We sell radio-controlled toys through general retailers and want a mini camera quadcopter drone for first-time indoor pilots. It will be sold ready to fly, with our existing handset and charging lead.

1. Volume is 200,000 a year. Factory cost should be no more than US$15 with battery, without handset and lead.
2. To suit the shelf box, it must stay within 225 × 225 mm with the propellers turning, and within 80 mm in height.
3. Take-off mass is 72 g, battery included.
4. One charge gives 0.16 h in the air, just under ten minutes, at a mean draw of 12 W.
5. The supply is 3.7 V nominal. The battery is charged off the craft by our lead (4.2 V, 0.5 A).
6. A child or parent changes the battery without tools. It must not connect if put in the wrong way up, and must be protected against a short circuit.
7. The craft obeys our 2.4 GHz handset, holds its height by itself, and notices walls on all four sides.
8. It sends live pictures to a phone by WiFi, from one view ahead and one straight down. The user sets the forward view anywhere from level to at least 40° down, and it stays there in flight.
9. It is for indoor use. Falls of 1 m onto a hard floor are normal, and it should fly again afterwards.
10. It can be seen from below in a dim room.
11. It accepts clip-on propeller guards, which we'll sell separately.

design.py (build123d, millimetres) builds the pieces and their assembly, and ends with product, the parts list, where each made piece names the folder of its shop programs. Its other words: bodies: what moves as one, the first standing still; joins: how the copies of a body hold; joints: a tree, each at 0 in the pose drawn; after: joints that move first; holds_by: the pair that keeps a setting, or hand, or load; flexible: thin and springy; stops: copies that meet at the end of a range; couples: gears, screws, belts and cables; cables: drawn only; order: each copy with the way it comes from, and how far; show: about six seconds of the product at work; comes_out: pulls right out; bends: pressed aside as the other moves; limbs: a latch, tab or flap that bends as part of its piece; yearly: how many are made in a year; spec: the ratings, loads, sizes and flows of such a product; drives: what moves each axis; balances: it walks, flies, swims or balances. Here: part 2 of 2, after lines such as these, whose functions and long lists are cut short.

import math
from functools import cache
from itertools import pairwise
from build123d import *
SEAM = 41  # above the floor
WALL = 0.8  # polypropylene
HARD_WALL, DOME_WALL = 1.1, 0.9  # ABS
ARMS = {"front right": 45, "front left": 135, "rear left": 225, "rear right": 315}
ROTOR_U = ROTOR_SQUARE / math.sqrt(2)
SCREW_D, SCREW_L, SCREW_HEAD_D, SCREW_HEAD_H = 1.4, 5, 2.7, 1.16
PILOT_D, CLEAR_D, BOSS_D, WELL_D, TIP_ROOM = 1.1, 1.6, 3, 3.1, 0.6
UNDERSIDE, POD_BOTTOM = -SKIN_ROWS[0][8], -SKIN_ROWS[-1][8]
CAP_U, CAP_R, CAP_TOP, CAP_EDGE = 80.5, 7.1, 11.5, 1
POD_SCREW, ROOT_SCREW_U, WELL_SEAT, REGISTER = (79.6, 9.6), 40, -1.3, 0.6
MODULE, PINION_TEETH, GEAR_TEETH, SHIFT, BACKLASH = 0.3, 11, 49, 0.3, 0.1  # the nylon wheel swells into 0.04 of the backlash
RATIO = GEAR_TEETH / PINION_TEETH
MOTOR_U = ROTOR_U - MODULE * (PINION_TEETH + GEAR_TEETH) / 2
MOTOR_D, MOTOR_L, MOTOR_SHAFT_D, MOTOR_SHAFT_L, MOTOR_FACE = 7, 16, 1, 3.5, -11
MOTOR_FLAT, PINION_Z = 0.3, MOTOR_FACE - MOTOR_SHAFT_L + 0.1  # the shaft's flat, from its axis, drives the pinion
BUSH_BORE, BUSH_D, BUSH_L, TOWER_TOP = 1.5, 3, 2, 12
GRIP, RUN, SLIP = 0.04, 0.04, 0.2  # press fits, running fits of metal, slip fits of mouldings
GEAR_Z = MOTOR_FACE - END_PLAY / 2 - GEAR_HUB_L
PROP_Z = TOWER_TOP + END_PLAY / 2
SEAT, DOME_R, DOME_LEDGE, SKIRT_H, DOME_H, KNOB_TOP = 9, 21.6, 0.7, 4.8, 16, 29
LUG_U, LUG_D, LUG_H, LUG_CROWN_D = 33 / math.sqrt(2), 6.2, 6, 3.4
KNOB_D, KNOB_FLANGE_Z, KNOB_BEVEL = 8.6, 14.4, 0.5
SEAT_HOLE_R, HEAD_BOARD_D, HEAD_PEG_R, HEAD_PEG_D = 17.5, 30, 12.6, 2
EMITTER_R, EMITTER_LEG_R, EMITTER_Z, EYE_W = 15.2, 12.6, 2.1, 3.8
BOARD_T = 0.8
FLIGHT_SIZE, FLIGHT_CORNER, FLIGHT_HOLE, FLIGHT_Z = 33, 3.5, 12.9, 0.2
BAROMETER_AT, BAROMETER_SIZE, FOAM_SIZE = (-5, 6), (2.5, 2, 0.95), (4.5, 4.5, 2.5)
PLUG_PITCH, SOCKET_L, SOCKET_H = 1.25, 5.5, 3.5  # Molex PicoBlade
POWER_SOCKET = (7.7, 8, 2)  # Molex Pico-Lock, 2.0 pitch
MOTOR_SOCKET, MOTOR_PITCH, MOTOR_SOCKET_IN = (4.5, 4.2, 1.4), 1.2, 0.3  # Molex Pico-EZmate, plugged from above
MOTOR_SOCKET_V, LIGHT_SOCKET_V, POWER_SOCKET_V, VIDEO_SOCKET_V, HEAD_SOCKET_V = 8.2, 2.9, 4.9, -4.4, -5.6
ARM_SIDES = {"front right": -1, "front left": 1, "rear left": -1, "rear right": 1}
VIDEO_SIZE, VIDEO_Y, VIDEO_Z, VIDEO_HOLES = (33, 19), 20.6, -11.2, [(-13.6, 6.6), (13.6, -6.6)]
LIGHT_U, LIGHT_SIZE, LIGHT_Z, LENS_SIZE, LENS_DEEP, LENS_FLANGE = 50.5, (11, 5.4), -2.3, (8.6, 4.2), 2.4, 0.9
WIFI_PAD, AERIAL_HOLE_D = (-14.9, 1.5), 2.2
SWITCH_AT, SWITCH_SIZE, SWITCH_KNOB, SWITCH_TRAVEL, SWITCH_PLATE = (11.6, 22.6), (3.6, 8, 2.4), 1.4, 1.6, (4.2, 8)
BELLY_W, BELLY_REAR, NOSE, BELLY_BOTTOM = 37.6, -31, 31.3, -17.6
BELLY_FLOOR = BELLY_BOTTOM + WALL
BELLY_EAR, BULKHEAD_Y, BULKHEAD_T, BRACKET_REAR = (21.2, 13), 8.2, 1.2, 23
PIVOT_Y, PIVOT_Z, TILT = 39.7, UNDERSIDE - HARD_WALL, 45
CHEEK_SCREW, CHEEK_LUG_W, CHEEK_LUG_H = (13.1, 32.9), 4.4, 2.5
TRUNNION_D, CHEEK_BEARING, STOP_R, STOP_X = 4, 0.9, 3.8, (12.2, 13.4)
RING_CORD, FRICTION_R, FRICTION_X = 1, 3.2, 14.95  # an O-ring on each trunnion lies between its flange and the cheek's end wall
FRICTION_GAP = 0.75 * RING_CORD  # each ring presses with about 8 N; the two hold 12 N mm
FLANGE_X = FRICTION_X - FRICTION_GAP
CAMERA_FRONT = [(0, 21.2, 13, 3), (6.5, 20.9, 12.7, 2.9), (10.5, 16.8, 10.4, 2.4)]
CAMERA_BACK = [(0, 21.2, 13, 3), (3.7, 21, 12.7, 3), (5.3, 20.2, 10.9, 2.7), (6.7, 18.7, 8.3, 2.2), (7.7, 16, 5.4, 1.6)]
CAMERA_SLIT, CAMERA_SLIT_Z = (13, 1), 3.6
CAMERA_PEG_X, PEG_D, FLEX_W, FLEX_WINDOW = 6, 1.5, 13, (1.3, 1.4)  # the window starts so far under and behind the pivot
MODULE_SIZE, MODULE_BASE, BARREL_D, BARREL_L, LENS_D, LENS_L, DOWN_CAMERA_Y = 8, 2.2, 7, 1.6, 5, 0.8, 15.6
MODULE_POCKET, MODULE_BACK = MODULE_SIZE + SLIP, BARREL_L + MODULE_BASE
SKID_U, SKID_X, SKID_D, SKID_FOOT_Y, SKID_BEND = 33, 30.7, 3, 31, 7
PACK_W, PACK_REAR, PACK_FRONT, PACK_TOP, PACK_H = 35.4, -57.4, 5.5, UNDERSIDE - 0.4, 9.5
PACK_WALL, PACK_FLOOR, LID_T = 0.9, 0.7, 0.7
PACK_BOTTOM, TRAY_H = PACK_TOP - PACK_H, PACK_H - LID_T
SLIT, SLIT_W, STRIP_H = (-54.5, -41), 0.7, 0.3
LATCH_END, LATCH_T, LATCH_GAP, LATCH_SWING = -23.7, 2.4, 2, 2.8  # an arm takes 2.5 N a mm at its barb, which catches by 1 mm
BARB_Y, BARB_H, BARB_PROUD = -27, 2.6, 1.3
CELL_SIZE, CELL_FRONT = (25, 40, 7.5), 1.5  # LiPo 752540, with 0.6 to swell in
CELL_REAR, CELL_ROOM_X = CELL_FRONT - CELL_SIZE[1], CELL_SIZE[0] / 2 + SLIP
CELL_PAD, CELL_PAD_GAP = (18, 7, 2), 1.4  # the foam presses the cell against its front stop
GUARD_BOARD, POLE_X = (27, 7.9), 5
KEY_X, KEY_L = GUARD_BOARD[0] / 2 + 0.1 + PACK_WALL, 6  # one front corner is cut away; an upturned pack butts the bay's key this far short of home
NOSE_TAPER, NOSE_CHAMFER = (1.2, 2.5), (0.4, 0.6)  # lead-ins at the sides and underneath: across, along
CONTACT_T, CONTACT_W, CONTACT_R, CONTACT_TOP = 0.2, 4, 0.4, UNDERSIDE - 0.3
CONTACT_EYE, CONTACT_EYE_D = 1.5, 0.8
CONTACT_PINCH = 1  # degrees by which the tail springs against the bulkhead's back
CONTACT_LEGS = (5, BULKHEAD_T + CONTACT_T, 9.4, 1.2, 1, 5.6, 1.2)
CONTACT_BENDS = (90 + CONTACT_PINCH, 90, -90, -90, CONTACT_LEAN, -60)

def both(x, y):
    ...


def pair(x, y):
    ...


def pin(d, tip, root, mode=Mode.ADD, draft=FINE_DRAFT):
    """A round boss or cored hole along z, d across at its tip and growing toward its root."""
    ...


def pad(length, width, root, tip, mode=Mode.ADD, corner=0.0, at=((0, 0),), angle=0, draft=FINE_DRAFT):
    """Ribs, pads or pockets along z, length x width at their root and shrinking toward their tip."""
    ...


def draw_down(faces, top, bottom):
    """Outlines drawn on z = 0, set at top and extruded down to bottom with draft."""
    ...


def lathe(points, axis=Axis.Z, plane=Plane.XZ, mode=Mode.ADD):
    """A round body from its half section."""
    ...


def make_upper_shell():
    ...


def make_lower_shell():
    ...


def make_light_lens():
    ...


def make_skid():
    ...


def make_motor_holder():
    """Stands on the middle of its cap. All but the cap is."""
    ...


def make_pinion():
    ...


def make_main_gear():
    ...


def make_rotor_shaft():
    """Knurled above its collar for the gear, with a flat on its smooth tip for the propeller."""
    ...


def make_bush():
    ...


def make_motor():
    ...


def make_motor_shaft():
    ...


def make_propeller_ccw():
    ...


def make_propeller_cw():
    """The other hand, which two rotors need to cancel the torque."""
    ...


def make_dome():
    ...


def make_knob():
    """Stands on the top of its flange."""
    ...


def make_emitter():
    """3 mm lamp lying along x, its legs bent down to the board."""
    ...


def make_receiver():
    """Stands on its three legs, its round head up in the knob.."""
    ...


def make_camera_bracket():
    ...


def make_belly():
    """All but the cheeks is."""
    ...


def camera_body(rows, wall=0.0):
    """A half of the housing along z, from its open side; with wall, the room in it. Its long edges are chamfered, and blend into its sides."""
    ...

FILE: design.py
def trunnions(sector):
    """Half of each trunnion, of its friction flange, and of its stop sector, which runs from straight up toward the half's closed end.."""
    start, tip, radius = CAMERA_FRONT[0][1] / 2 - 0.6, FLANGE_X + 0.6, TRUNNION_D / 2
    with BuildPart() as stubs:
        with BuildSketch(Plane.XY):
            Polygon((start, 0), (tip, 0), (tip, radius), (FLANGE_X, radius), (FLANGE_X, FRICTION_R), (STOP_X[1], FRICTION_R), (STOP_X[1], radius), (start, radius), align=None)
        revolve(axis=Axis.X, revolution_arc=180)
        with BuildSketch(Plane.XY):
            Polygon((STOP_X[0], 0), (STOP_X[1], 0), (STOP_X[1], STOP_R), (STOP_X[0], STOP_R), align=None)
        revolve(axis=Axis.X, revolution_arc=sector)
        mirror(about=Plane.YZ)
    return stubs.part


def flex_window():
    """Open from just under the pivot round to the underside, so that the housing tilts past the flex without touching it.."""
    high = CAMERA_BACK[0][2] / 2
    with BuildPart() as window:
        pad(FLEX_W + 0.6, high, CAMERA_BACK[-1][0] + 0.1, FLEX_WINDOW[1], corner=0.8, at=[(0, -FLEX_WINDOW[0] - high / 2)], draft=3)
    return window.part


def make_camera_front():
    """Looks along z, with y up."""
    face = CAMERA_FRONT[-1][0] - HARD_WALL
    with BuildPart() as room:
        add(camera_body(CAMERA_FRONT, HARD_WALL))
        pad(MODULE_POCKET + 2 * HARD_WALL, MODULE_SIZE + 6, face, face - BARREL_L - 1.6, Mode.SUBTRACT)
        with Locations(*pair(CAMERA_PEG_X, 0)):
            pin(PEG_D + 2 * HARD_WALL, 0, face, Mode.SUBTRACT)
    with BuildPart() as front:
        add(camera_body(CAMERA_FRONT))
        fillet(front.edges().group_by(Axis.Z)[-1], 0.6)
        add(trunnions(90))
        add(room.part, mode=Mode.SUBTRACT)
        pad(MODULE_POCKET, MODULE_POCKET, 0, face, Mode.SUBTRACT, draft=0)
        pin(LENS_D + 0.2, face, face + HARD_WALL, Mode.SUBTRACT, 25)
        with Locations(*pair(CAMERA_PEG_X, 0)):
            pin(PEG_D, 3.2, 0, Mode.SUBTRACT, 0)
    return front.part


def make_camera_back():
    """Closed toward z, with y up."""
    end = CAMERA_BACK[-1][0]
    with BuildPart() as room:
        add(camera_body(CAMERA_BACK, HARD_WALL))
        with Locations(*pair(CAMERA_PEG_X, 0)):
            pin(PEG_D + 0.6, 0, end, Mode.SUBTRACT)
    with BuildPart() as back:
        add(camera_body(CAMERA_BACK))
        add(trunnions(180))
        add(room.part, mode=Mode.SUBTRACT)
        with Locations(*pair(CAMERA_PEG_X, 0)):
            pin(PEG_D - SLIP, -2.5, 0, draft=0)
        chamfer(back.edges().group_by(Axis.Z)[0], 0.3)
        pad(*CAMERA_SLIT, end, 3, Mode.SUBTRACT, 0.4, [(0, CAMERA_SLIT_Z)], draft=0)  # vent
        add(flex_window(), mode=Mode.SUBTRACT)
    return back.part


def make_camera_module():
    """Looks along z, from the shoulder of its barrel."""
    with BuildPart() as module:
        pad(MODULE_SIZE, MODULE_SIZE, -BARREL_L - MODULE_BASE, -BARREL_L, corner=0.4, draft=0)
        pin(BARREL_D, 0, -BARREL_L, draft=0)
        pin(LENS_D, LENS_L, 0, draft=0)
        pin(1.8, LENS_L - 0.5, LENS_L, Mode.SUBTRACT, 55)
    return module.part


def make_switch():
    with BuildPart() as body:
        pad(*SWITCH_SIZE[:2], 0, -SWITCH_SIZE[2], draft=0)
        pad(2.6, 3.1 + SWITCH_TRAVEL, -0.6, -1.9, Mode.SUBTRACT, draft=0)
        pad(SWITCH_KNOB + 0.1, SWITCH_KNOB + SWITCH_TRAVEL, -1.9, -SWITCH_SIZE[2], Mode.SUBTRACT, draft=0)
    return body.part


def make_switch_slider():
    with BuildPart() as slider:
        pad(2.5, 3, -0.65, -1.85, draft=0)
        pad(SWITCH_KNOB, SWITCH_KNOB, -1.85, -SWITCH_SIZE[2] - 1.7, draft=0)
    return slider.part


def make_switch_cap():
    with BuildPart() as cap:
        pad(*SWITCH_PLATE, 0, HARD_WALL, corner=0.6, draft=0)
        pad(SWITCH_KNOB + 1.8, SWITCH_KNOB + 1.8, 0, 2.7, corner=0.6, draft=0)
        pad(2.4, 3.2, 0, -1.8, corner=0.5, draft=0)
        pad(SWITCH_KNOB - GRIP, SWITCH_KNOB - GRIP, 2.7, 0.7, Mode.SUBTRACT, draft=0)
    return cap.part


# ---------------------------------------------------------------- battery

def pack_outline(inset=0.0):
    """The pack in plan: tapered at its nose, with the right front corner cut away for the key. The nose is."""
    half, (across, along), shoulder = PACK_W / 2, NOSE_TAPER, PACK_FRONT - KEY_L
    with BuildSketch() as outline:
        Polygon((-half, PACK_REAR), (half, PACK_REAR), (half, shoulder - along), (half - across, shoulder), (KEY_X, shoulder), (KEY_X, PACK_FRONT),
                (across - half, PACK_FRONT), (-half, PACK_FRONT - along), align=None)
        if inset:
            offset(amount=-inset, kind=Kind.INTERSECTION)
        else:
            fillet(outline.vertices().group_by(Axis.Y)[0], 1)
    return outline.face()


def tray_room():
    """The closed room for cell and board, the slots outside it that free the latch arms, and the windows for the contacts.."""
    top, half, arm, slot_x, slot_end = TRAY_H, PACK_W / 2, LATCH_END - SLIT[0], CELL_ROOM_X + WALL, LATCH_END + LATCH_GAP
    with BuildSketch() as chamber:
        add(pack_outline(PACK_WALL))
        with Locations(*pair(half, slot_end + PACK_WALL)):
            Rectangle(2 * (half - CELL_ROOM_X), PACK_FRONT - PACK_REAR, align=(Align.CENTER, Align.MAX), mode=Mode.SUBTRACT)
    with BuildSketch() as slots:
        with Locations((slot_x, SLIT[0])):
            Rectangle(half - LATCH_T - slot_x, slot_end - SLIT[0], align=(Align.MIN, Align.MIN))
        mirror(about=Plane.YZ)
    with BuildPart() as room:
        draw_down(chamber.faces(), top, PACK_FLOOR)
        draw_down(slots.faces(), top, 0)
        pad(LATCH_T + 3, LATCH_GAP, top, 0, at=pair(half - LATCH_T / 2, slot_end - LATCH_GAP / 2), draft=3)
        pad(LATCH_T + 2, arm, top, top - 0.2, at=pair(half - LATCH_T / 2 + 0.5, SLIT[0] + arm / 2), draft=0)
        pad(CONTACT_W + 1.6, 2.4, top, PACK_FLOOR + 0.4, at=pair(POLE_X, PACK_FRONT - 0.3), draft=3)
    return room.part


def make_battery_tray():
    """Stands on its underside. A latch arm lies outside each wall of the cell's room, and the thumb presses it in."""
    top, half, floor, card = TRAY_H, PACK_W / 2, PACK_FLOOR / 2, PACK_FRONT - PACK_WALL - BOARD_T
    with BuildPart() as tray:
        draw_down([pack_outline()], top, 0)
        with BuildSketch(Plane.YZ):  # lead-in under the nose
            Polygon((PACK_FRONT - NOSE_CHAMFER[1], 0), (PACK_FRONT, 0), (PACK_FRONT, NOSE_CHAMFER[0]), align=None)
        extrude(amount=half, both=True, mode=Mode.SUBTRACT)
        add(tray_room(), mode=Mode.SUBTRACT)
        pad(LID_T, SLIT[1] - SLIT[0] - 0.4, top - 0.5, PACK_H, at=pair(half - LID_T / 2 - 0.05, sum(SLIT) / 2), draft=0)  # thumb pads
        with BuildSketch(Plane.XY.offset(top - 0.2)):  # barbs
            Polygon((half - 0.4, BARB_Y), (half + BARB_PROUD, BARB_Y), (half + BARB_PROUD, BARB_Y + 0.6), (half - 0.1, LATCH_END - 0.1), (half - 0.4, LATCH_END - 0.1), align=None)
            mirror(about=Plane.YZ)
        extrude(amount=BARB_H, dir=(0, 0, -1))
        # Stops at both ends of the cell, the front one between its tabs; ribs beside it, and round the protection board
        rib = PACK_WALL + 0.1
        pad(CELL_PAD[0], rib, floor, top, at=[(0, CELL_FRONT + rib / 2), (0, CELL_REAR - CELL_PAD_GAP - rib / 2)])
        pad(rib, 4, floor, top, at=pair(CELL_ROOM_X + rib / 2 - 0.1, CELL_FRONT - 6))
        pad(1.4, rib, floor, top, at=pair(GUARD_BOARD[0] / 2 - 0.1, card - 0.1 - rib / 2))
        pad(rib, 2.2, floor, top, at=[(rib / 2 - KEY_X - 0.1, card + 0.1)])
    return tray.part


def make_battery_lid():
    length, middle, half = PACK_FRONT - PACK_REAR, (PACK_FRONT + PACK_REAR) / 2, PACK_W / 2
    with BuildPart() as lid:
        extrude(pack_outline(), LID_T + STRIP_H, dir=(0, 0, 1))
        pad(PACK_W - 1.8, length, LID_T + STRIP_H, LID_T, Mode.SUBTRACT, 0.3, [(0, middle + 0.9)], draft=0)
        pad(2 * (LID_T + SLIT_W), SLIT[1] - SLIT[0], 0, 1, Mode.SUBTRACT, at=pair(half, sum(SLIT) / 2), draft=0)
        pad(WALL, 12, 0.3, -1, at=pair(half - PACK_WALL - WALL / 2 - 0.1, LATCH_END + 10), draft=0)  # locating tongues
        pad(24, WALL, 0.3, -1, at=[(0, PACK_REAR + PACK_WALL + WALL / 2 + 0.1)], draft=0)
        ends = [(0, CELL_FRONT - 1.5), (0, CELL_REAR + 1.5)]  # ribs hold the cell down by its ends, where it doesn't swell
        pad(CELL_SIZE[0] - 5, 0.7, 0.3, PACK_FLOOR + CELL_SIZE[2] - TRAY_H, at=ends, draft=0)
    return lid.part


def make_cell():
    with BuildPart() as cell:
        pad(*CELL_SIZE[:2], 0, CELL_SIZE[2], draft=0)
        fillet(cell.edges().filter_by(Axis.Y), 1.5)
    return cell.part


def make_cell_pad():
    """Stuck to the rear end of the cell.."""
    with BuildPart() as foam:
        with BuildSketch():
            RectangleRounded(*CELL_PAD[:2], 0.5)
        extrude(amount=CELL_PAD[2])
    return foam.part


def contact_path():
    """Corners of the strip's middle in y and z: up the back of the bulkhead, over it, down its face, and up again toward the pack."""
    heading = 90 - CONTACT_PINCH
    points = [Vector(CONTACT_LEGS[1] / 2, 0) - Vector(CONTACT_LEGS[0], 0).rotate(Axis.Z, heading)]
    for leg, bend in zip(CONTACT_LEGS, (*CONTACT_BENDS, 0)):
        points.append(points[-1] + Vector(leg, 0).rotate(Axis.Z, heading))
        heading += bend
    return points


def contact_tail():
    """The end of the strip's tail, with z along the strip."""
    start, corner = (Vector(0, p.X, p.Y) for p in contact_path()[:2])
    return Plane(start, x_dir=(1, 0, 0), z_dir=corner - start)


def make_bay_contact():
    """A folded leaf: the pack presses its inner leg onto the bulkhead, and both legs spring.."""
    with BuildPart() as contact:
        with BuildLine() as path:
            FilletPolyline(*[(0, p.X, p.Y) for p in contact_path()], radius=CONTACT_R + CONTACT_T / 2)
        with BuildSketch(contact_tail()):
            Rectangle(CONTACT_W, CONTACT_T)
        sweep(path=path.wire())
        with Locations(contact_tail().offset(CONTACT_EYE)):  # solder eye
            Cylinder(CONTACT_EYE_D / 2, 2 * CONTACT_T, rotation=(90, 0, 0), mode=Mode.SUBTRACT)
    return contact.part


# ---------------------------------------------------------------- boards and small bought parts

def make_flight_board():
    with BuildPart() as board:
        with BuildSketch():
            RectangleRounded(FLIGHT_SIZE, FLIGHT_SIZE, FLIGHT_CORNER)
            with GridLocations(2 * FLIGHT_HOLE, 2 * FLIGHT_HOLE, 2, 2):
                Circle(CLEAR_D / 2, mode=Mode.SUBTRACT)
        extrude(amount=BOARD_T)
    return board.part


def make_video_board():
    with BuildPart() as board:
        with BuildSketch():
            RectangleRounded(*VIDEO_SIZE, 1)
            with Locations(*VIDEO_HOLES):
                Circle(CLEAR_D / 2, mode=Mode.SUBTRACT)
        extrude(amount=BOARD_T)
    return board.part


def make_obstacle_board():
    with BuildPart() as board:
        with BuildSketch():
            Circle(HEAD_BOARD_D / 2)
            with PolarLocations(HEAD_PEG_R, 2, 45):
                Circle(HEAD_PEG_D / 2, mode=Mode.SUBTRACT)
        extrude(amount=BOARD_T)
    return board.part


def make_light_board():
    with BuildPart() as board:
        with BuildSketch():
            RectangleRounded(*LIGHT_SIZE, 1)
        extrude(amount=BOARD_T)
    return board.part


def make_protection_board():
    with BuildPart() as board:
        with BuildSketch():
            RectangleRounded(*GUARD_BOARD, 0.5)
        extrude(amount=BOARD_T)
    return board.part


def make_barometer():
    with BuildPart() as sensor:
        pad(*BAROMETER_SIZE[:2], 0, BAROMETER_SIZE[2], draft=0)
    return sensor.part


def make_barometer_foam():
    """Open-cell, its adhesive a frame that leaves the barometer's port free. The same pad, sticky on both faces, carries the lower camera under its board."""
    with BuildPart() as foam:
        with BuildSketch():
            RectangleRounded(*FOAM_SIZE[:2], 0.5)
        extrude(amount=FOAM_SIZE[2])
    return foam.part


def make_ring():
    with BuildPart() as ring:
        Torus((TRUNNION_D + RING_CORD) / 2, RING_CORD / 2)
    return ring.part


def make_screw():
    with BuildPart() as screw:
        lathe([(0, -SCREW_L), (0.15, -SCREW_L), (SCREW_D / 2, 1.1 - SCREW_L), (SCREW_D / 2, 0), (SCREW_HEAD_D / 2, 0), (SCREW_HEAD_D / 2, 0.6),
               (SCREW_HEAD_D / 2 - 0.4, SCREW_HEAD_H), (0, SCREW_HEAD_H)])
        for angle in (0, 90):
            pad(1.5, 0.35, SCREW_HEAD_H, 0.4, Mode.SUBTRACT, angle=angle, draft=0)
    return screw.part


def signal_socket(poles):
    return SOCKET_L, (poles - 1) * PLUG_PITCH + 3, SOCKET_H


def make_socket(size):
    """Side entry, its mouth at the origin and facing +x, with a key slot off the middle."""
    long, wide, high = size
    with BuildPart() as socket:
        pad(long, wide, 0, high, at=[(-long / 2, 0)], draft=0)
        pad(3.2, wide - 1.2, 0.35, high - 0.35, Mode.SUBTRACT, at=[(-1.6, 0)], draft=0)
        pad(3.2, 0.9, high / 2, high, Mode.SUBTRACT, at=[(-1.6, wide / 4)], draft=0)
    return socket.part


def make_plug(size):
    long, wide, high = size
    with BuildPart() as plug:
        pad(4.2, wide - 1.2 + GRIP, 0.35, high - 0.35, at=[(-1.1, 0)], draft=0)
        chamfer(plug.faces().sort_by(Axis.X)[0].edges(), 0.3)
        pad(2.8, 0.7, high / 2, high, at=[(-1.4, wide / 4)], draft=0)
        pad(0.6, wide - 0.2, 0.35, high - 0.35, at=[(0.7, 0)], draft=0)
    return plug.part


def make_motor_socket():
    """Open above and toward +x, where the leads leave; a tongue off the middle keys the plug."""
    long, wide, high = MOTOR_SOCKET
    with BuildPart() as socket:
        pad(long, wide, 0, high, at=[(-long / 2, 0)], draft=0)
        pad(long - 0.6, wide - 1.2, 0.35, high, Mode.SUBTRACT, at=[(0.3 - long / 2, 0)], draft=0)
        pad(0.8, 0.5, 0, high, at=[(0.8 - long, MOTOR_PITCH / 2)], draft=0)
    return socket.part


def make_motor_plug():
    long, wide, high = MOTOR_SOCKET
    with BuildPart() as plug:
        pad(long - 0.7, wide - 1.2 + GRIP, 0.35, high + 0.15, at=[(0.35 - long / 2, 0)], draft=0)
        chamfer(plug.faces().sort_by(Axis.Z)[0].edges(), 0.2)
        pad(1, 0.7, 0, high + 0.15, Mode.SUBTRACT, at=[(0.8 - long, MOTOR_PITCH / 2)], draft=0)
    return plug.part


# ---------------------------------------------------------------- places

CRAFT = Pos(0, 0, SEAM)
FLIP = Rot(180, 0, 0)
ON_ARM = {name: CRAFT * Rot(0, 0, angle) for name, angle in ARMS.items()}
ANTICLOCKWISE, CLOCKWISE = ("front right", "rear left"), ("front left", "rear right")
ROTORS = (*ANTICLOCKWISE, *CLOCKWISE)  # the order in which the copies on the arms are numbered
EACH_ARM = [ON_ARM[name] for name in ROTORS]
FLIGHT = ON_ARM["front right"] * Pos(0, 0, FLIGHT_Z)
HEAD = CRAFT * Pos(0, 0, SEAT)
PIVOT = CRAFT * Pos(0, PIVOT_Y, PIVOT_Z)
FORWARD, BACKWARD = PIVOT * Rot(90, 0, 0) * Rot(0, 180, 0), PIVOT * Rot(90, 0, 0)
PACK = CRAFT * Pos(0, 0, PACK_BOTTOM)
SWITCH = CRAFT * Pos(*SWITCH_AT, VIDEO_Z)
# Sockets on the flight board: the arm that each faces, and its place along that edge
SOCKETS = {**{name: (name, ARM_SIDES[name] * LIGHT_SOCKET_V) for name in ROTORS},
           "battery": ("front right", POWER_SOCKET_V), "video": ("front left", VIDEO_SOCKET_V), "head": ("rear right", HEAD_SOCKET_V)}
MOUTH = {name: ON_ARM[arm] * Pos(FLIGHT_SIZE / 2, v, FLIGHT_Z + BOARD_T) for name, (arm, v) in SOCKETS.items()}
MOTOR_MOUTHS = [ON_ARM[name] * Pos(FLIGHT_SIZE / 2 - MOTOR_SOCKET_IN, ARM_SIDES[name] * MOTOR_SOCKET_V, FLIGHT_Z + BOARD_T) for name in ROTORS]
FLIGHT_POSTS = [CRAFT * Rot(0, 0, angle) * Pos(FLIGHT_HOLE * math.sqrt(2), 0, FLIGHT_Z) for angle in range(0, 360, 90)]

if __name__ == "__main__":
    holder, bush, motor, motor_shaft = make_motor_holder(), make_bush(), make_motor(), make_motor_shaft()
    pinion, gear, shaft, skid, screw = make_pinion(), make_main_gear(), make_rotor_shaft(), make_skid(), make_screw()
    propeller_ccw, propeller_cw, module, contact = make_propeller_ccw(), make_propeller_cw(), make_camera_module(), make_bay_contact()
    lens, light, emitter, ring, foam = make_light_lens(), make_light_board(), make_emitter(), make_ring(), make_barometer_foam()
    light_socket, light_plug, motor_socket, motor_plug = make_socket(signal_socket(2)), make_plug(signal_socket(2)), make_motor_socket(), make_motor_plug()
    assembly = Compound(children=[
        CRAFT * make_lower_shell(),  # Lower shell-1
        CRAFT * make_upper_shell(),  # Upper shell-1
        *[arm * Pos(CAP_U, 0) * holder for arm in EACH_ARM],  # Motor holder
        *[arm * Pos(ROTOR_U, 0, z) * bush for z in (MOTOR_FACE, TOWER_TOP - BUSH_L) for arm in EACH_ARM],  # Bush
        *[ON_ARM[name] * Pos(MOTOR_U, 0, MOTOR_FACE) * motor for name in ANTICLOCKWISE],  # Motor A
        *[ON_ARM[name] * Pos(MOTOR_U, 0, MOTOR_FACE) * motor for name in CLOCKWISE],  # Motor B
        *[ON_ARM[name] * Pos(MOTOR_U, 0, MOTOR_FACE) * motor_shaft for name in ANTICLOCKWISE],  # Motor A rotor
        *[ON_ARM[name] * Pos(MOTOR_U, 0, MOTOR_FACE) * motor_shaft for name in CLOCKWISE],  # Motor B rotor
        *[arm * Pos(MOTOR_U, 0, PINION_Z) * pinion for arm in EACH_ARM],  # Pinion
        *[arm * Pos(ROTOR_U, 0, GEAR_Z) * Rot(0, 0, 180 + 180 / GEAR_TEETH) * gear for arm in EACH_ARM],  # Main gear
        *[arm * Pos(ROTOR_U, 0, GEAR_Z) * Rot(0, 0, 90) * shaft for arm in EACH_ARM],  # Rotor shaft
        *[ON_ARM[name] * Pos(ROTOR_U, 0, PROP_Z) * Rot(0, 0, 90) * propeller_ccw for name in ANTICLOCKWISE],  # Propeller CCW
        *[ON_ARM[name] * Pos(ROTOR_U, 0, PROP_Z) * Rot(0, 0, 90) * propeller_cw for name in CLOCKWISE],  # Propeller CW
        *[arm * Pos(LIGHT_U, 0, LIGHT_Z) * lens for arm in EACH_ARM],  # Light lens
        *[arm * Pos(LIGHT_U, 0, LIGHT_Z + BOARD_T) * FLIP * light for arm in EACH_ARM],  # Light board
        *[CRAFT * Rot(0, 0, angle) * skid for angle in (0, 180)],  # Skid
        FLIGHT * make_flight_board(),  # Flight board-1
        FLIGHT * Pos(*BAROMETER_AT, BOARD_T) * make_barometer(),  # Barometer-1
        FLIGHT * Pos(*BAROMETER_AT, BOARD_T + BAROMETER_SIZE[2]) * foam,  # Barometer foam-1
        *[mouth * motor_socket for mouth in MOTOR_MOUTHS],  # Motor socket
        *[mouth * motor_plug for mouth in MOTOR_MOUTHS],  # Motor plug
        *[MOUTH[name] * light_socket for name in ROTORS],  # Light socket
        *[MOUTH[name] * light_plug for name in ROTORS],  # Light plug
        MOUTH["battery"] * make_socket(POWER_SOCKET),  # Power socket-1
        MOUTH["battery"] * make_plug(POWER_SOCKET),  # Power plug-1
        MOUTH["video"] * make_socket(signal_socket(5)),  # Video socket-1
        MOUTH["video"] * make_plug(signal_socket(5)),  # Video plug-1
        MOUTH["head"] * make_socket(signal_socket(7)),  # Head socket-1
        MOUTH["head"] * make_plug(signal_socket(7)),  # Head plug-1
        HEAD * make_dome(),  # Dome-1
        HEAD * Pos(0, 0, KNOB_FLANGE_Z + 0.3) * make_knob(),  # Knob-1
        HEAD * make_obstacle_board(),  # Obstacle board-1
        *[HEAD * Rot(0, 0, angle) * Pos(EMITTER_R, 0, BOARD_T) * emitter for angle in range(0, 360, 90)],  # Infrared emitter
        HEAD * Rot(0, 0, ARMS["rear right"]) * Pos(0, 0, BOARD_T) * make_receiver(),  # Infrared receiver-1
        CRAFT * make_belly(),  # Belly-1
        CRAFT * make_camera_bracket(),  # Camera bracket-1
        FORWARD * make_camera_front(),  # Camera front-1
        BACKWARD * make_camera_back(),  # Camera back-1
        *[PIVOT * Pos(way * (FLANGE_X + FRICTION_GAP / 2), 0) * Rot(0, 90, 0) * ring for way in (1, -1)],  # Friction ring
        FORWARD * Pos(0, 0, CAMERA_FRONT[-1][0] - HARD_WALL) * module,  # Camera module-1
        CRAFT * Pos(0, DOWN_CAMERA_Y, BELLY_FLOOR) * FLIP * module,  # Down camera module-1
        CRAFT * Pos(0, DOWN_CAMERA_Y, BELLY_FLOOR + MODULE_BACK) * foam,  # Camera pad-1
        CRAFT * Pos(0, VIDEO_Y, VIDEO_Z) * make_video_board(),  # Video board-1
        SWITCH * make_switch(),  # Power switch-1
        SWITCH * Pos(0, -SWITCH_TRAVEL / 2) * make_switch_slider(),  # Switch slider-1
        SWITCH * Pos(0, -SWITCH_TRAVEL / 2, BELLY_FLOOR + SLIP - VIDEO_Z) * make_switch_cap(),  # Switch cap-1
        *[CRAFT * Pos(x, BULKHEAD_Y, CONTACT_TOP - CONTACT_T / 2) * contact for x in (POLE_X, -POLE_X)],  # Bay contact
        PACK * make_battery_tray(),  # Battery tray-1
        PACK * Pos(0, 0, TRAY_H) * make_battery_lid(),  # Battery lid-1
        PACK * Pos(0, CELL_FRONT - CELL_SIZE[1] / 2, PACK_FLOOR) * make_cell(),  # Cell-1
        PACK * Pos(0, CELL_REAR, PACK_FLOOR + CELL_SIZE[2] / 2) * Rot(90, 0, 0) * make_cell_pad(),  # Cell pad-1
        PACK * Pos(0, PACK_FRONT - PACK_WALL - 0.05, PACK_FLOOR + GUARD_BOARD[1] / 2) * Rot(90, 0, 0) * make_protection_board(),  # Protection board-1
        *[arm * Pos(*spot, WELL_SEAT) * FLIP * screw for arm in EACH_ARM for spot in ((ROOT_SCREW_U, 0), *both(*POD_SCREW))],  # Shell screw
        *[arm * Pos(LUG_U, 0, SEAT - WALL) * FLIP * screw for arm in EACH_ARM],  # Dome screw
        *[post * Pos(0, 0, BOARD_T) * screw for post in FLIGHT_POSTS],  # Board screw
        *[CRAFT * Pos(x, VIDEO_Y + y, VIDEO_Z + BOARD_T) * screw for x, y in VIDEO_HOLES],  # Board screw
        *[CRAFT * Pos(*spot, UNDERSIDE - WALL) * FLIP * screw for x in (1, -1) for spot in both(x * BELLY_EAR[0], BELLY_EAR[1])],  # Belly screw
        *[CRAFT * Pos(*spot, PIVOT_Z + HARD_WALL) * screw for spot in pair(*CHEEK_SCREW)],  # Cheek screw
    ])


# ---------------------------------------------------------------- wiring

def run(d, colour, place, points, body="frame"):
    """A lead through points (x, y, z, heading) given in the frame of place."""
    turn = Location((0, 0, 0), place.orientation)
    through = [[body, list((place * Pos(x, y, z)).position), list((turn * Pos(*way)).position.normalized())] for x, y, z, way in points]
    return {"d": d, "finish": f"{colour} plastic", "through": through}


def joined(first, second):
    return {**first, "through": first["through"] + second["through"]}


OUT, IN, UP, DOWN = (1, 0, 0), (-1, 0, 0), (0, 0, 1), (0, 0, -1)
PLUG_END, PLUG_Z, VIDEO_TOP = FLIGHT_SIZE / 2 + 1, FLIGHT_Z + BOARD_T + SOCKET_H / 2, VIDEO_Z + BOARD_T
LIGHT_PADS = both(-3.9, 0.9)
HEAD_PADS = [(7.3, (k - 3) * PLUG_PITCH) for k in range(7)]  # toward the rear right arm
VIDEO_PADS = [(-15.3, k * PLUG_PITCH - 6.9) for k in range(5)]
RADIO_PAD, CELL_TAB_X = (-14.8, -5), 11.2
FRONT_MOUTH_Y, DOWN_MOUTH_Y = 8, 2.6  # the flex sockets: the one above the video board opens forward, the one under it backward


def arm_leads(name):
    side, leads = ARM_SIDES[name], []
    for k, colour in enumerate(("red", "blue") if name in CLOCKWISE else ("white", "black")):
        lane = side * 4.1 + 0.8 * (k - 0.5)
        leads.append(run(0.7, colour, ON_ARM[name], [
            (FLIGHT_SIZE / 2 - MOTOR_SOCKET_IN, side * MOTOR_SOCKET_V + (k - 0.5) * MOTOR_PITCH, FLIGHT_Z + BOARD_T + 0.95, OUT),
            (SKID_U, lane, 1.8, (1, -0.1 * side, 0)), (LIGHT_U + 2, lane - 0.6 * side, 1, OUT),
            (MOTOR_U - 9, 0.4 * side + 2 * k - 1, 2.8, (1, -0.1 * side, 0.6)), (MOTOR_U - 4.6, 1.8 * k - 0.9, 5.8, OUT),
            (MOTOR_U - 2.7, 1.8 * k - 0.9, MOTOR_FACE + MOTOR_L, (1, 0, -1))]))
    for k, colour in enumerate(("yellow", "green")[::side]):
        leads.append(run(0.5, colour, ON_ARM[name], [
            (PLUG_END, side * (LIGHT_SOCKET_V + (k - 0.5) * PLUG_PITCH), PLUG_Z, OUT), (SKID_U, side * (2.3 + 0.6 * k), 1.8, OUT), (ROOT_SCREW_U + 1, side * (2.3 + 0.6 * k), 1.6, OUT),
            (LIGHT_U + LIGHT_PADS[0][0], side * (2 * k - 1) * LIGHT_PADS[0][1], LIGHT_Z + BOARD_T, DOWN)]))
    return leads


def head_leads():
    """With a loop in the arm, so that the plug is reached while the upper shell is lifted."""
    colours = ("red", "black", "white", "yellow", "green", "blue", "orange")
    return [run(0.5, colour, ON_ARM["rear right"], [
        (PLUG_END, v + HEAD_SOCKET_V, PLUG_Z, OUT), (SKID_U - 2, 0.5 * v - 1, PLUG_Z - 0.7, OUT), (SKID_U, 0.5 * v - 0.8, PLUG_Z + 1, UP), (SKID_U - 2, 0.5 * v - 0.6, PLUG_Z + 2.7, IN),
        (PLUG_END + 1, 0.7 * v, PLUG_Z + 3.3, IN),
        (u + 2.6, v, PLUG_Z + 3.7, IN), (u, v, SEAT, UP)]) for colour, (u, v) in zip(colours, HEAD_PADS)]


def video_leads():
    return [joined(run(0.6, colour, ON_ARM["front left"], [(PLUG_END, (2 - k) * PLUG_PITCH + VIDEO_SOCKET_V, PLUG_Z, OUT), (PLUG_END + 3, (2 - k) * 0.9 + VIDEO_SOCKET_V, -0.4, DOWN),
                                                           (PLUG_END + 3, (2 - k) * 0.8 + VIDEO_SOCKET_V, UNDERSIDE + WALL, DOWN)]),
                   run(0.6, colour, CRAFT, [(x, VIDEO_Y + y, VIDEO_TOP, DOWN)]))
            for k, (colour, (x, y)) in enumerate(zip(("red", "black", "white", "yellow", "green"), VIDEO_PADS))]


def battery_leads():
    eye = (BULKHEAD_Y + CONTACT_LEGS[1] / 2 + CONTACT_T / 2, CONTACT_TOP - CONTACT_T / 2 - CONTACT_LEGS[0] + CONTACT_EYE)
    tails = {"red": [(POLE_X, *eye, (-0.3, -0.7, -0.7))], "black": [(0, eye[0] + 1.6, -8.4, (-1, -0.2, -0.25)), (-POLE_X, *eye, (-1, -0.6, -0.4))]}
    return [joined(run(1.2, colour, ON_ARM["front right"], [(PLUG_END, POWER_SOCKET_V + way, FLIGHT_Z + BOARD_T + 1, OUT), (PLUG_END + 4.2, POWER_SOCKET_V + 0.8 * way, -2.2, DOWN),
                                                            (PLUG_END + 1.5, POWER_SOCKET_V + 0.8 * way, UNDERSIDE - 0.4, (-1, 0, -0.7))]),
                   run(1.2, colour, CRAFT, tails[colour])) for colour, way in (("red", -1), ("black", 1))]


BACK, AHEAD = (0, -1, 0), (0, 1, 0)
# Both flexes are 8 wide, with tails of 12.5 whose contacts lie on the side of the lens. The front one stands still in the window, runs past the pivot,
# and takes the tilt over a free 8 mm inside the housing, on a radius of 8 or more.
MODULE_REAR_Y = CAMERA_FRONT[-1][0] - HARD_WALL - MODULE_BACK
FRONT_FLEX = joined(run(0.15, "orange", PIVOT, [(0, VIDEO_Y + FRONT_MOUTH_Y - PIVOT_Y, VIDEO_TOP + 0.9 - PIVOT_Z, AHEAD), (0, -7, -2.3, (0, 1, 0.05)), (0, -3, -1.6, (0, 1, 0.35))]),
                    run(0.15, "orange", PIVOT, [(0, 3.2, 2.4, (0, 1, 1.2)), (0, MODULE_REAR_Y - 1.2, MODULE_SIZE / 2, (0, 1, 1.5)), (0, MODULE_REAR_Y - 0.5, MODULE_SIZE / 2 + 0.6, AHEAD),
                                                (0, MODULE_REAR_Y + 0.1, MODULE_SIZE / 2, DOWN)], "camera"))
DOWN_FLEX = run(0.15, "orange", CRAFT, [(0, VIDEO_Y + DOWN_MOUTH_Y, VIDEO_Z - 0.9, BACK), (0, DOWN_CAMERA_Y + MODULE_SIZE / 2, BELLY_FLOOR + MODULE_BACK - 0.1, BACK)])
CELL_TABS = [run(0.8, colour, PACK, [(x, CELL_FRONT, PACK_FLOOR + GUARD_BOARD[1] / 2, AHEAD), (x, PACK_FRONT - PACK_WALL - BOARD_T, PACK_FLOOR + GUARD_BOARD[1] / 2, AHEAD)], "battery")
             for colour, x in (("red", CELL_TAB_X), ("black", -CELL_TAB_X))]
# Quarter-wave wires: the radio's lies in an arm, the video board's hangs out under the belly, clear of all copper
ANTENNAS = [run(0.6, "grey", FLIGHT, [(*RADIO_PAD, BOARD_T, UP), (RADIO_PAD[0] - 3, RADIO_PAD[1], 3, IN), (-ROOT_SCREW_U - 2, -3.5, 2, IN)]),
            run(0.6, "grey", CRAFT, [(WIFI_PAD[0], VIDEO_Y + WIFI_PAD[1], VIDEO_Z, DOWN), (WIFI_PAD[0], VIDEO_Y + WIFI_PAD[1], BELLY_BOTTOM - 3, DOWN),
                                     (WIFI_PAD[0], VIDEO_Y + WIFI_PAD[1] - 12, BELLY_BOTTOM - 19, (0, -1, -0.8))])]


# ---------------------------------------------------------------- product

def copies(name, count):
    return [f"{name}-{k + 1}" for k in range(count)]


def made(folder, material, finish):
    return {"folder": folder, "material": material, "finish": finish}


def bought(name, finish, grams, material="PA6"):
    return {"bought": name, "finish": finish, "material": material, "grams": grams}

def heading(name, x=1, z=0):
    return list(Vector(x, 0, z).rotate(Axis.Z, ARMS[name]))


def spot(place, *at):
    return list((place * Pos(*at)).position)


def spin(turns):
    return {f"{name} rotor": turns * (360 if name in ANTICLOCKWISE else -360) for name in ROTORS}


BLACK = "#3a3a3c plastic"
SCREW = {"bought": "TAPPING 1.4x5", "finish": "blackened steel"}
# The motors hang shaft down and the gears reverse them, so each turns, seen from its shaft end, as its propeller does from above.
MOTOR_A = "coreless brushed DC motor 716, 3.7 V 5 W, 17000 rpm/V, anticlockwise seen from the shaft end, 1 mm D-cut shaft, with suppression varistor, white and black leads"
MOTOR_B = "coreless brushed DC motor 716, 3.7 V 5 W, 17000 rpm/V, clockwise seen from the shaft end, 1 mm D-cut shaft, with suppression varistor, red and blue leads"
POWER_SWITCH = "slide switch SPDT 12 V 0.3 A, with detent"
MOTORS, MOTOR_ROTORS = copies("Motor A", 2) + copies("Motor B", 2), copies("Motor A rotor", 2) + copies("Motor B rotor", 2)
PROPELLERS = copies("Propeller CCW", 2) + copies("Propeller CW", 2)
DRIVES = list(enumerate(zip(ROTORS, MOTORS, MOTOR_ROTORS, PROPELLERS), 1))
LATCHES = {"right latch": 1, "left latch": -1}
FULL_RPM = 11200
SIDE_PLUGS = {"Power": "front right", "Video": "front left", "Head": "rear right"}
BOARD_SOCKETS = copies("Motor socket", 4) + copies("Light socket", 4) + [f"{kind} socket-1" for kind in SIDE_PLUGS]
HEAD_LAMPS = [*copies("Infrared emitter", 4), "Infrared receiver-1"]

product = {
    "name": "Mini camera quadcopter drone (toy)",
    "yearly": 200000,
    "pieces": {
        "Upper shell": made("upper_shell", "PP", BLACK),
        "Lower shell": made("lower_shell", "PP", BLACK),
        "Belly": made("belly", "PP", BLACK),
        "Skid": made("skid", "PP", BLACK),
        "Dome": made("dome", "ABS", BLACK),
        "Knob": made("knob", "PC", "#2a2a2e plastic"),  # dyed to pass infrared only, with a diffuser that scatters it from every side onto the receiver inside
        "Camera bracket": made("camera_bracket", "ABS", BLACK),
        "Camera front": made("camera_front", "ABS", BLACK),
        "Camera back": made("camera_back", "ABS", BLACK),
        "Switch cap": made("switch_cap", "ABS", BLACK),
        "Light lens": made("light_lens", "PS", "clear"),
        "Motor holder": made("motor_holder", "ABS", BLACK),
        "Pinion": made("pinion", "acetal (POM)", "white plastic"),
        "Main gear": made("main_gear", "PA6", "white plastic"),
        "Rotor shaft": made("rotor_shaft", "bolt steel 23MnB4", "steel"),
        "Propeller CCW": made("propeller_ccw", "PP", BLACK),
        "Propeller CW": made("propeller_cw", "PP", BLACK),
        "Battery tray": made("battery_tray", "PP", BLACK),
        "Battery lid": made("battery_lid", "PP", BLACK),
        "Bay contact": {**made("bay_contact", "phosphor bronze", "gold"), "flexible": True},
        "Barometer foam": made("barometer_foam", "foam", "black foam"),
        "Camera pad": made("barometer_foam", "foam", "black foam"),
        "Cell pad": made("cell_pad", "foam", "black foam"),
        "Flight board": made("flight_board", "FR4", "green plastic"),
        "Video board": made("video_board", "FR4", "green plastic"),
        "Obstacle board": made("obstacle_board", "FR4", "green plastic"),
        "Light board": made("light_board", "FR4", "white plastic"),
        "Protection board": made("protection_board", "FR4", "green plastic"),
        "Motor A": bought(MOTOR_A, "nickel", 2.6, "steel"),
        "Motor A rotor": bought(MOTOR_A, "steel", 0.1, "steel"),
        "Motor B": bought(MOTOR_B, "nickel", 2.6, "steel"),
        "Motor B rotor": bought(MOTOR_B, "steel", 0.1, "steel"),
        "Bush": bought("sintered bronze bush 1.5 x 3 x 2, oil filled", "bronze", 0.07, "sintered bronze"),
        "Cell": bought("lithium polymer pouch cell 752540, 3.7 V 0.6 Ah, 25C", "aluminium", 15, "aluminium"),
        "Camera module": bought("camera module 8 x 8, 2 MP, with lens and 24-way flex, 23 long", "black plastic", 0.3),
        "Down camera module": bought("camera module 8 x 8, 2 MP, with lens and 24-way flex, 7 long", "black plastic", 0.3),
        "Infrared receiver": bought("infrared receiver 38 kHz, round head 5 mm, 3 V 0.002 W", "black plastic", 0.2, "acrylic"),
        "Infrared emitter": bought("LED 3 mm, 940 nm, 1.3 V 0.065 W", "clear", 0.08, "acrylic"),
        "Barometer": bought("pressure sensor BMP280, 3 V 0.002 W", "nickel", 0.01),
        "Power switch": bought(POWER_SWITCH, "nickel", 0.12),
        "Switch slider": bought(POWER_SWITCH, "black plastic", 0.02),
        "Motor socket": bought("Molex Pico-EZmate 78171 socket, 2 poles, 2.5 A", "black plastic", 0.03),
        "Motor plug": bought("Molex Pico-EZmate 78172 plug, 2 poles, 2.5 A", "black plastic", 0.02),
        "Light socket": bought("Molex PicoBlade 53048 socket, 2 poles", "ivory plastic", 0.06),
        "Light plug": bought("Molex PicoBlade 51021 plug, 2 poles", "white plastic", 0.03),
        "Video socket": bought("Molex PicoBlade 53048 socket, 5 poles", "ivory plastic", 0.12),
        "Video plug": bought("Molex PicoBlade 51021 plug, 5 poles", "white plastic", 0.06),
        "Head socket": bought("Molex PicoBlade 53048 socket, 7 poles", "ivory plastic", 0.16),
        "Head plug": bought("Molex PicoBlade 51021 plug, 7 poles", "white plastic", 0.08),
        "Power socket": bought("Molex Pico-Lock 205338 socket, 2 poles, 6.5 A", "black plastic", 0.18),
        "Power plug": bought("Molex Pico-Lock 205341 plug, 2 poles, 6.5 A", "red plastic", 0.08),
        "Friction ring": {"bought": "ORING 4x1", "material": "rubber NBR", "finish": "black rubber"},  # 70 Shore A
        "Shell screw": SCREW, "Dome screw": SCREW, "Board screw": SCREW, "Belly screw": SCREW, "Cheek screw": SCREW,
    },
    "bodies": {
        "frame": ["Lower shell-1"],
        **{f"{name} rotor": [propeller, f"Rotor shaft-{k}", f"Main gear-{k}"] for k, (name, _, _, propeller) in DRIVES},
        **{f"{name} armature": [rotor, f"Pinion-{k}"] for k, (name, _, rotor, _) in DRIVES},
        "camera": ["Camera front-1", "Camera back-1", "Camera module-1", *copies("Friction ring", 2)],
        "battery": ["Battery tray-1", "Battery lid-1", "Cell-1", "Cell pad-1", "Protection board-1"],
        "slider": ["Switch slider-1", "Switch cap-1"],
    },
    "joins": [
        *[[a, b, "press"] for k, (_, motor_name, rotor, propeller) in DRIVES for a, b in (
            (f"Bush-{k}", f"Motor holder-{k}"), (f"Bush-{k + 4}", f"Motor holder-{k}"), (motor_name, f"Motor holder-{k}"), (f"Pinion-{k}", rotor),
            (f"Main gear-{k}", f"Rotor shaft-{k}"), (propeller, f"Rotor shaft-{k}"),
            (f"Motor plug-{k}", f"Motor socket-{k}"), (f"Light plug-{k}", f"Light socket-{k}"))],
        *[[name, "Flight board-1", "solder"] for name in BOARD_SOCKETS],
        *[[f"{kind} plug-1", f"{kind} socket-1", "press"] for kind in SIDE_PLUGS],
        *[[name, "Obstacle board-1", "solder"] for name in HEAD_LAMPS],
        *[[name, "Lower shell-1", "press"] for name in copies("Skid", 2)],  # each peg's ring also snaps out above its socket
        *[[name, "Belly-1", "clamp"] for name in copies("Bay contact", 2)],
        ["Barometer-1", "Flight board-1", "solder"], ["Knob-1", "Dome-1", "glue"],
        ["Camera back-1", "Camera front-1", "glue"], ["Camera module-1", "Camera front-1", "glue"],
        ["Camera pad-1", "Down camera module-1", "glue"], ["Camera pad-1", "Video board-1", "glue"], ["Cell pad-1", "Cell-1", "glue"],
        ["Power switch-1", "Video board-1", "solder"], ["Switch cap-1", "Switch slider-1", "press"], ["Battery lid-1", "Battery tray-1", "weld"],
        ["Barometer foam-1", "Barometer-1", "glue"],
    ],
    "joints": [
        *[{"name": f"{name} rotor", "type": "hinge", "on": "frame", "moves": f"{name} rotor", "at": spot(ON_ARM[name], ROTOR_U, 0, 0), "axis": [0, 0, 1]} for name in ROTORS],
        *[{"name": f"{name} motor", "type": "hinge", "on": "frame", "moves": f"{name} armature", "at": spot(ON_ARM[name], MOTOR_U, 0, 0), "axis": [0, 0, 1]} for name in ROTORS],
        {"name": "camera tilt", "type": "hinge", "on": "frame", "moves": "camera", "at": spot(PIVOT, 0, 0, 0), "axis": [-1, 0, 0], "range": [0, TILT],
         "holds_by": ["Friction ring-1", "Belly-1"]},
        {"name": "battery slide", "type": "slide", "on": "frame", "moves": "battery", "at": spot(PACK, 0, 0, PACK_H / 2), "axis": [0, -1, 0], "range": [0, PACK_FRONT - BELLY_REAR + 5],
         "comes_out": True, "after": {name: LATCH_SWING for name in LATCHES}},
        {"name": "power switch", "type": "slide", "on": "frame", "moves": "slider", "at": spot(SWITCH, 0, 0, 0), "axis": [0, 1, 0], "range": [0, SWITCH_TRAVEL],
         "holds_by": ["Switch slider-1", "Power switch-1"]},
    ],
    "limbs": [{"name": name, "of": "Battery tray-1", "at": spot(PACK, way * (PACK_W / 2 - LATCH_T / 2), SLIT[0], 0), "axis": [0, 0, way], "range": [0, LATCH_SWING],
               "box": [[min(way * (PACK_W / 2 - LATCH_T - 0.6), way * PACK_W), SLIT[0] + 0.1, -1], [max(way * (PACK_W / 2 - LATCH_T - 0.6), way * PACK_W), LATCH_END + 0.5, PACK_H + 1]]}
              for name, way in LATCHES.items()],
    "bends": [[name, "Protection board-1"] for name in copies("Bay contact", 2)],
    "stops": [
        {"joint": "camera tilt", "at": 0, "between": ["Camera back-1", "Belly-1"]},
        {"joint": "camera tilt", "at": TILT, "between": ["Camera front-1", "Belly-1"]},
        {"joint": "battery slide", "at": 0, "between": ["Battery tray-1", "Belly-1"]},
        *[{"joint": "power switch", "at": end, "between": ["Switch slider-1", "Power switch-1"]} for end in (0, SWITCH_TRAVEL)],
    ],
    "couples": [{"follows": f"{name} motor", "drive": f"{name} rotor", "ratio": -RATIO, "between": [f"Pinion-{k}", f"Main gear-{k}"]} for k, (name, *_) in DRIVES],
    # A motor (0.56 mN m/A, 0.55 ohm) gives 0.45 mN m lasting, and 0.7 at 50000 rpm and 1.4 A on 3.7 V; the gears pass nine tenths of it.
    "drives": [{"joint": f"{name} rotor", "by": [motor_name, rotor], "rated": 0.0018, "peak": 0.0028, "speed": FULL_RPM * 6} for _, (name, motor_name, rotor, _) in DRIVES],
    "balances": True,
    # Rails: cell 3.7 V, 3.3 A mean and 6 A peak -> protection board -> pads -> bay contacts -> power plug -> high-side switch Q5 on the flight board.
    #   VBAT 3.7 V: motors 4 x 1.4 A peak, video board 0.3 to 0.45 A, lights 4 x 0.01 A. +3V0 (flight board, 0.1 A): controller, sensors, radio, obstacle head.
    #   +3V3 (0.3 A, from a regulator behind a 3.8 V boost converter, which holds down to 2.4 V of VBAT), +2V8 and +1V2 (video board): WiFi chip and cameras.
    # Motors: low-side Q1 to Q4 with flyback diodes and shunts, each by its own 2.5 A plug and AWG 28 leads. The controller reads the shunts, ramps each start,
    #   and stops all four within 0.1 s when a blocked propeller adds its 4 A. No brakes, encoders or fans.
    # Lights: low-side Q6, by four like plugs and leads: pin 1, yellow, is the switched return and pin 2, green, is VBAT.
    # Emitters and infrared receiver: transistors on the obstacle board, by the head lead. Gyro and barometer: I2C on the flight board.
    # Cameras: by their flexes to the video board. Power switch: by the video lead to the gate of Q5, which cuts all drives and turns the regulators off.
    # The pack is charged out of the craft, on the same two pads, by its USB lead (4.2 V, 0.5 A), which is an accessory like the handset.
    "cables": [*[lead for name in ROTORS for lead in arm_leads(name)], *head_leads(), *video_leads(), *battery_leads(), *CELL_TABS, FRONT_FLEX, DOWN_FLEX, *ANTENNAS],
    "order": [
        {"put": ["Lower shell-1"]},
        {"put": copies("Light lens", 4), "from": UP, "travel": 10},
        {"put": copies("Light board", 4), "from": UP, "travel": 10},
        *[step for k, (_, motor_name, rotor, _) in DRIVES for step in (
            {"group": f"motor {k}", "steps": [{"put": [motor_name, rotor]}, {"put": [f"Pinion-{k}"], "from": DOWN, "travel": 6}]},
            {"group": f"spindle {k}", "steps": [{"put": [f"Rotor shaft-{k}"]}, {"put": [f"Main gear-{k}"], "from": UP, "travel": 36}]},
            {"group": f"drive {k}", "steps": [
                {"put": [f"Motor holder-{k}"]}, {"put": [f"Bush-{k}"], "from": DOWN, "travel": 5}, {"put": [f"Bush-{k + 4}"], "from": UP, "travel": 5},
                {"put": [f"@motor {k}"], "from": DOWN, "travel": 20}, {"put": [f"@spindle {k}"], "from": DOWN, "travel": 34}]},
            {"put": [f"@drive {k}"], "from": UP, "travel": 20})],
        {"group": "camera", "steps": [{"put": ["Camera front-1"]}, {"put": ["Camera module-1"], "from": BACK, "travel": 14}, {"put": ["Camera back-1"], "from": BACK, "travel": 6},
                                      {"put": ["Friction ring-1"], "from": OUT, "travel": 3}, {"put": ["Friction ring-2"], "from": IN, "travel": 3}]},
        {"group": "video", "steps": [{"put": ["Video board-1"]}, {"put": ["Power switch-1", "Switch slider-1"], "from": DOWN, "travel": 5}, {"put": ["Switch cap-1"], "from": DOWN, "travel": 5},
                                     {"put": ["Camera pad-1"], "from": DOWN, "travel": 5},
                                     {"put": ["Down camera module-1"], "from": DOWN, "travel": 5}]},  # its flex is plugged in here, with the board on the bench
        {"group": "belly", "steps": [
            {"put": ["Belly-1"]}, {"put": copies("Bay contact", 2), "from": UP, "travel": 10},
            {"put": ["@video"], "from": UP, "travel": 16}, {"put": ["Board screw-5", "Board screw-6"], "from": UP, "travel": 12},
            {"put": ["@camera"], "from": UP, "travel": 10}, {"put": ["Camera bracket-1"], "from": UP, "travel": 10}, {"put": copies("Cheek screw", 2), "from": UP, "travel": 12}]},
        {"put": ["@belly"], "from": DOWN, "travel": 20},
        {"put": copies("Belly screw", 4), "from": DOWN, "travel": 18},
        {"group": "flight", "steps": [{"put": ["Flight board-1"]}, {"put": BOARD_SOCKETS, "from": UP, "travel": 5},
                                      {"put": ["Barometer-1"], "from": UP, "travel": 5}, {"put": ["Barometer foam-1"], "from": UP, "travel": 6}]},
        {"put": ["@flight"], "from": UP, "travel": 8},
        {"put": copies("Board screw", 4), "from": UP, "travel": 12},
        {"put": copies("Motor plug", 4), "from": UP, "travel": 6},
        *[{"put": [plug], "path": [heading(name, 3.6), [0, 0, 10]]}
          for plug, name in [*zip(copies("Light plug", 4), ROTORS), *((f"{kind} plug-1", name) for kind, name in SIDE_PLUGS.items())]],
        {"group": "sensor", "steps": [{"put": ["Obstacle board-1"]}, {"put": HEAD_LAMPS, "from": UP, "travel": 6}]},
        {"group": "dome", "steps": [{"put": ["Dome-1"]}, {"put": ["Knob-1"], "from": DOWN, "travel": 24}]},
        {"group": "top", "steps": [{"put": ["Upper shell-1"]}, {"put": ["@sensor"], "from": UP, "travel": 6}, {"put": ["@dome"], "from": UP, "travel": 10},
                                   {"put": copies("Dome screw", 4), "from": DOWN, "travel": 16}]},
        {"put": ["@top"], "from": UP, "travel": 24},
        {"put": copies("Shell screw", 12), "from": DOWN, "travel": 22},
        {"put": PROPELLERS, "from": UP, "travel": 10},  # with the pods' feet, and so the shafts' tails, on a flat anvil
        {"put": copies("Skid", 2), "from": DOWN, "travel": 20},
        {"group": "cell", "steps": [{"put": ["Cell-1"]}, {"put": ["Cell pad-1"], "from": BACK, "travel": 4}]},
        {"group": "pack", "steps": [{"put": ["Battery tray-1"]}, {"put": ["Protection board-1"], "from": UP, "travel": 12}, {"put": ["@cell"], "from": UP, "travel": 12},
                                    {"put": ["Battery lid-1"], "from": UP, "travel": 5}]},
        {"put": ["@pack"], "from": BACK, "travel": 45},
    ],
    "show": [
        {"move": {"power switch": SWITCH_TRAVEL}, "seconds": 0.3},
        {"light": True, "seconds": 0.2},
        {"move": spin(1), "seconds": 0.8},
        {"move": {"camera tilt": TILT, **spin(5)}, "seconds": 1.5, "steady": True},
        {"move": {"camera tilt": 0, **spin(9)}, "seconds": 1.5, "steady": True},
        {"move": {"power switch": 0, **spin(10)}, "seconds": 0.7},
        {"move": {name: LATCH_SWING for name in LATCHES}, "seconds": 0.3},
        {"move": {"battery slide": 30}, "seconds": 0.7},
    ],
    "spec": {"grams": 72, "size": [None, None, SEAM + KNOB_TOP], "volts": 3.7, "watts": 12, "run_hours": 0.16, "use": "toy, indoor"},
}
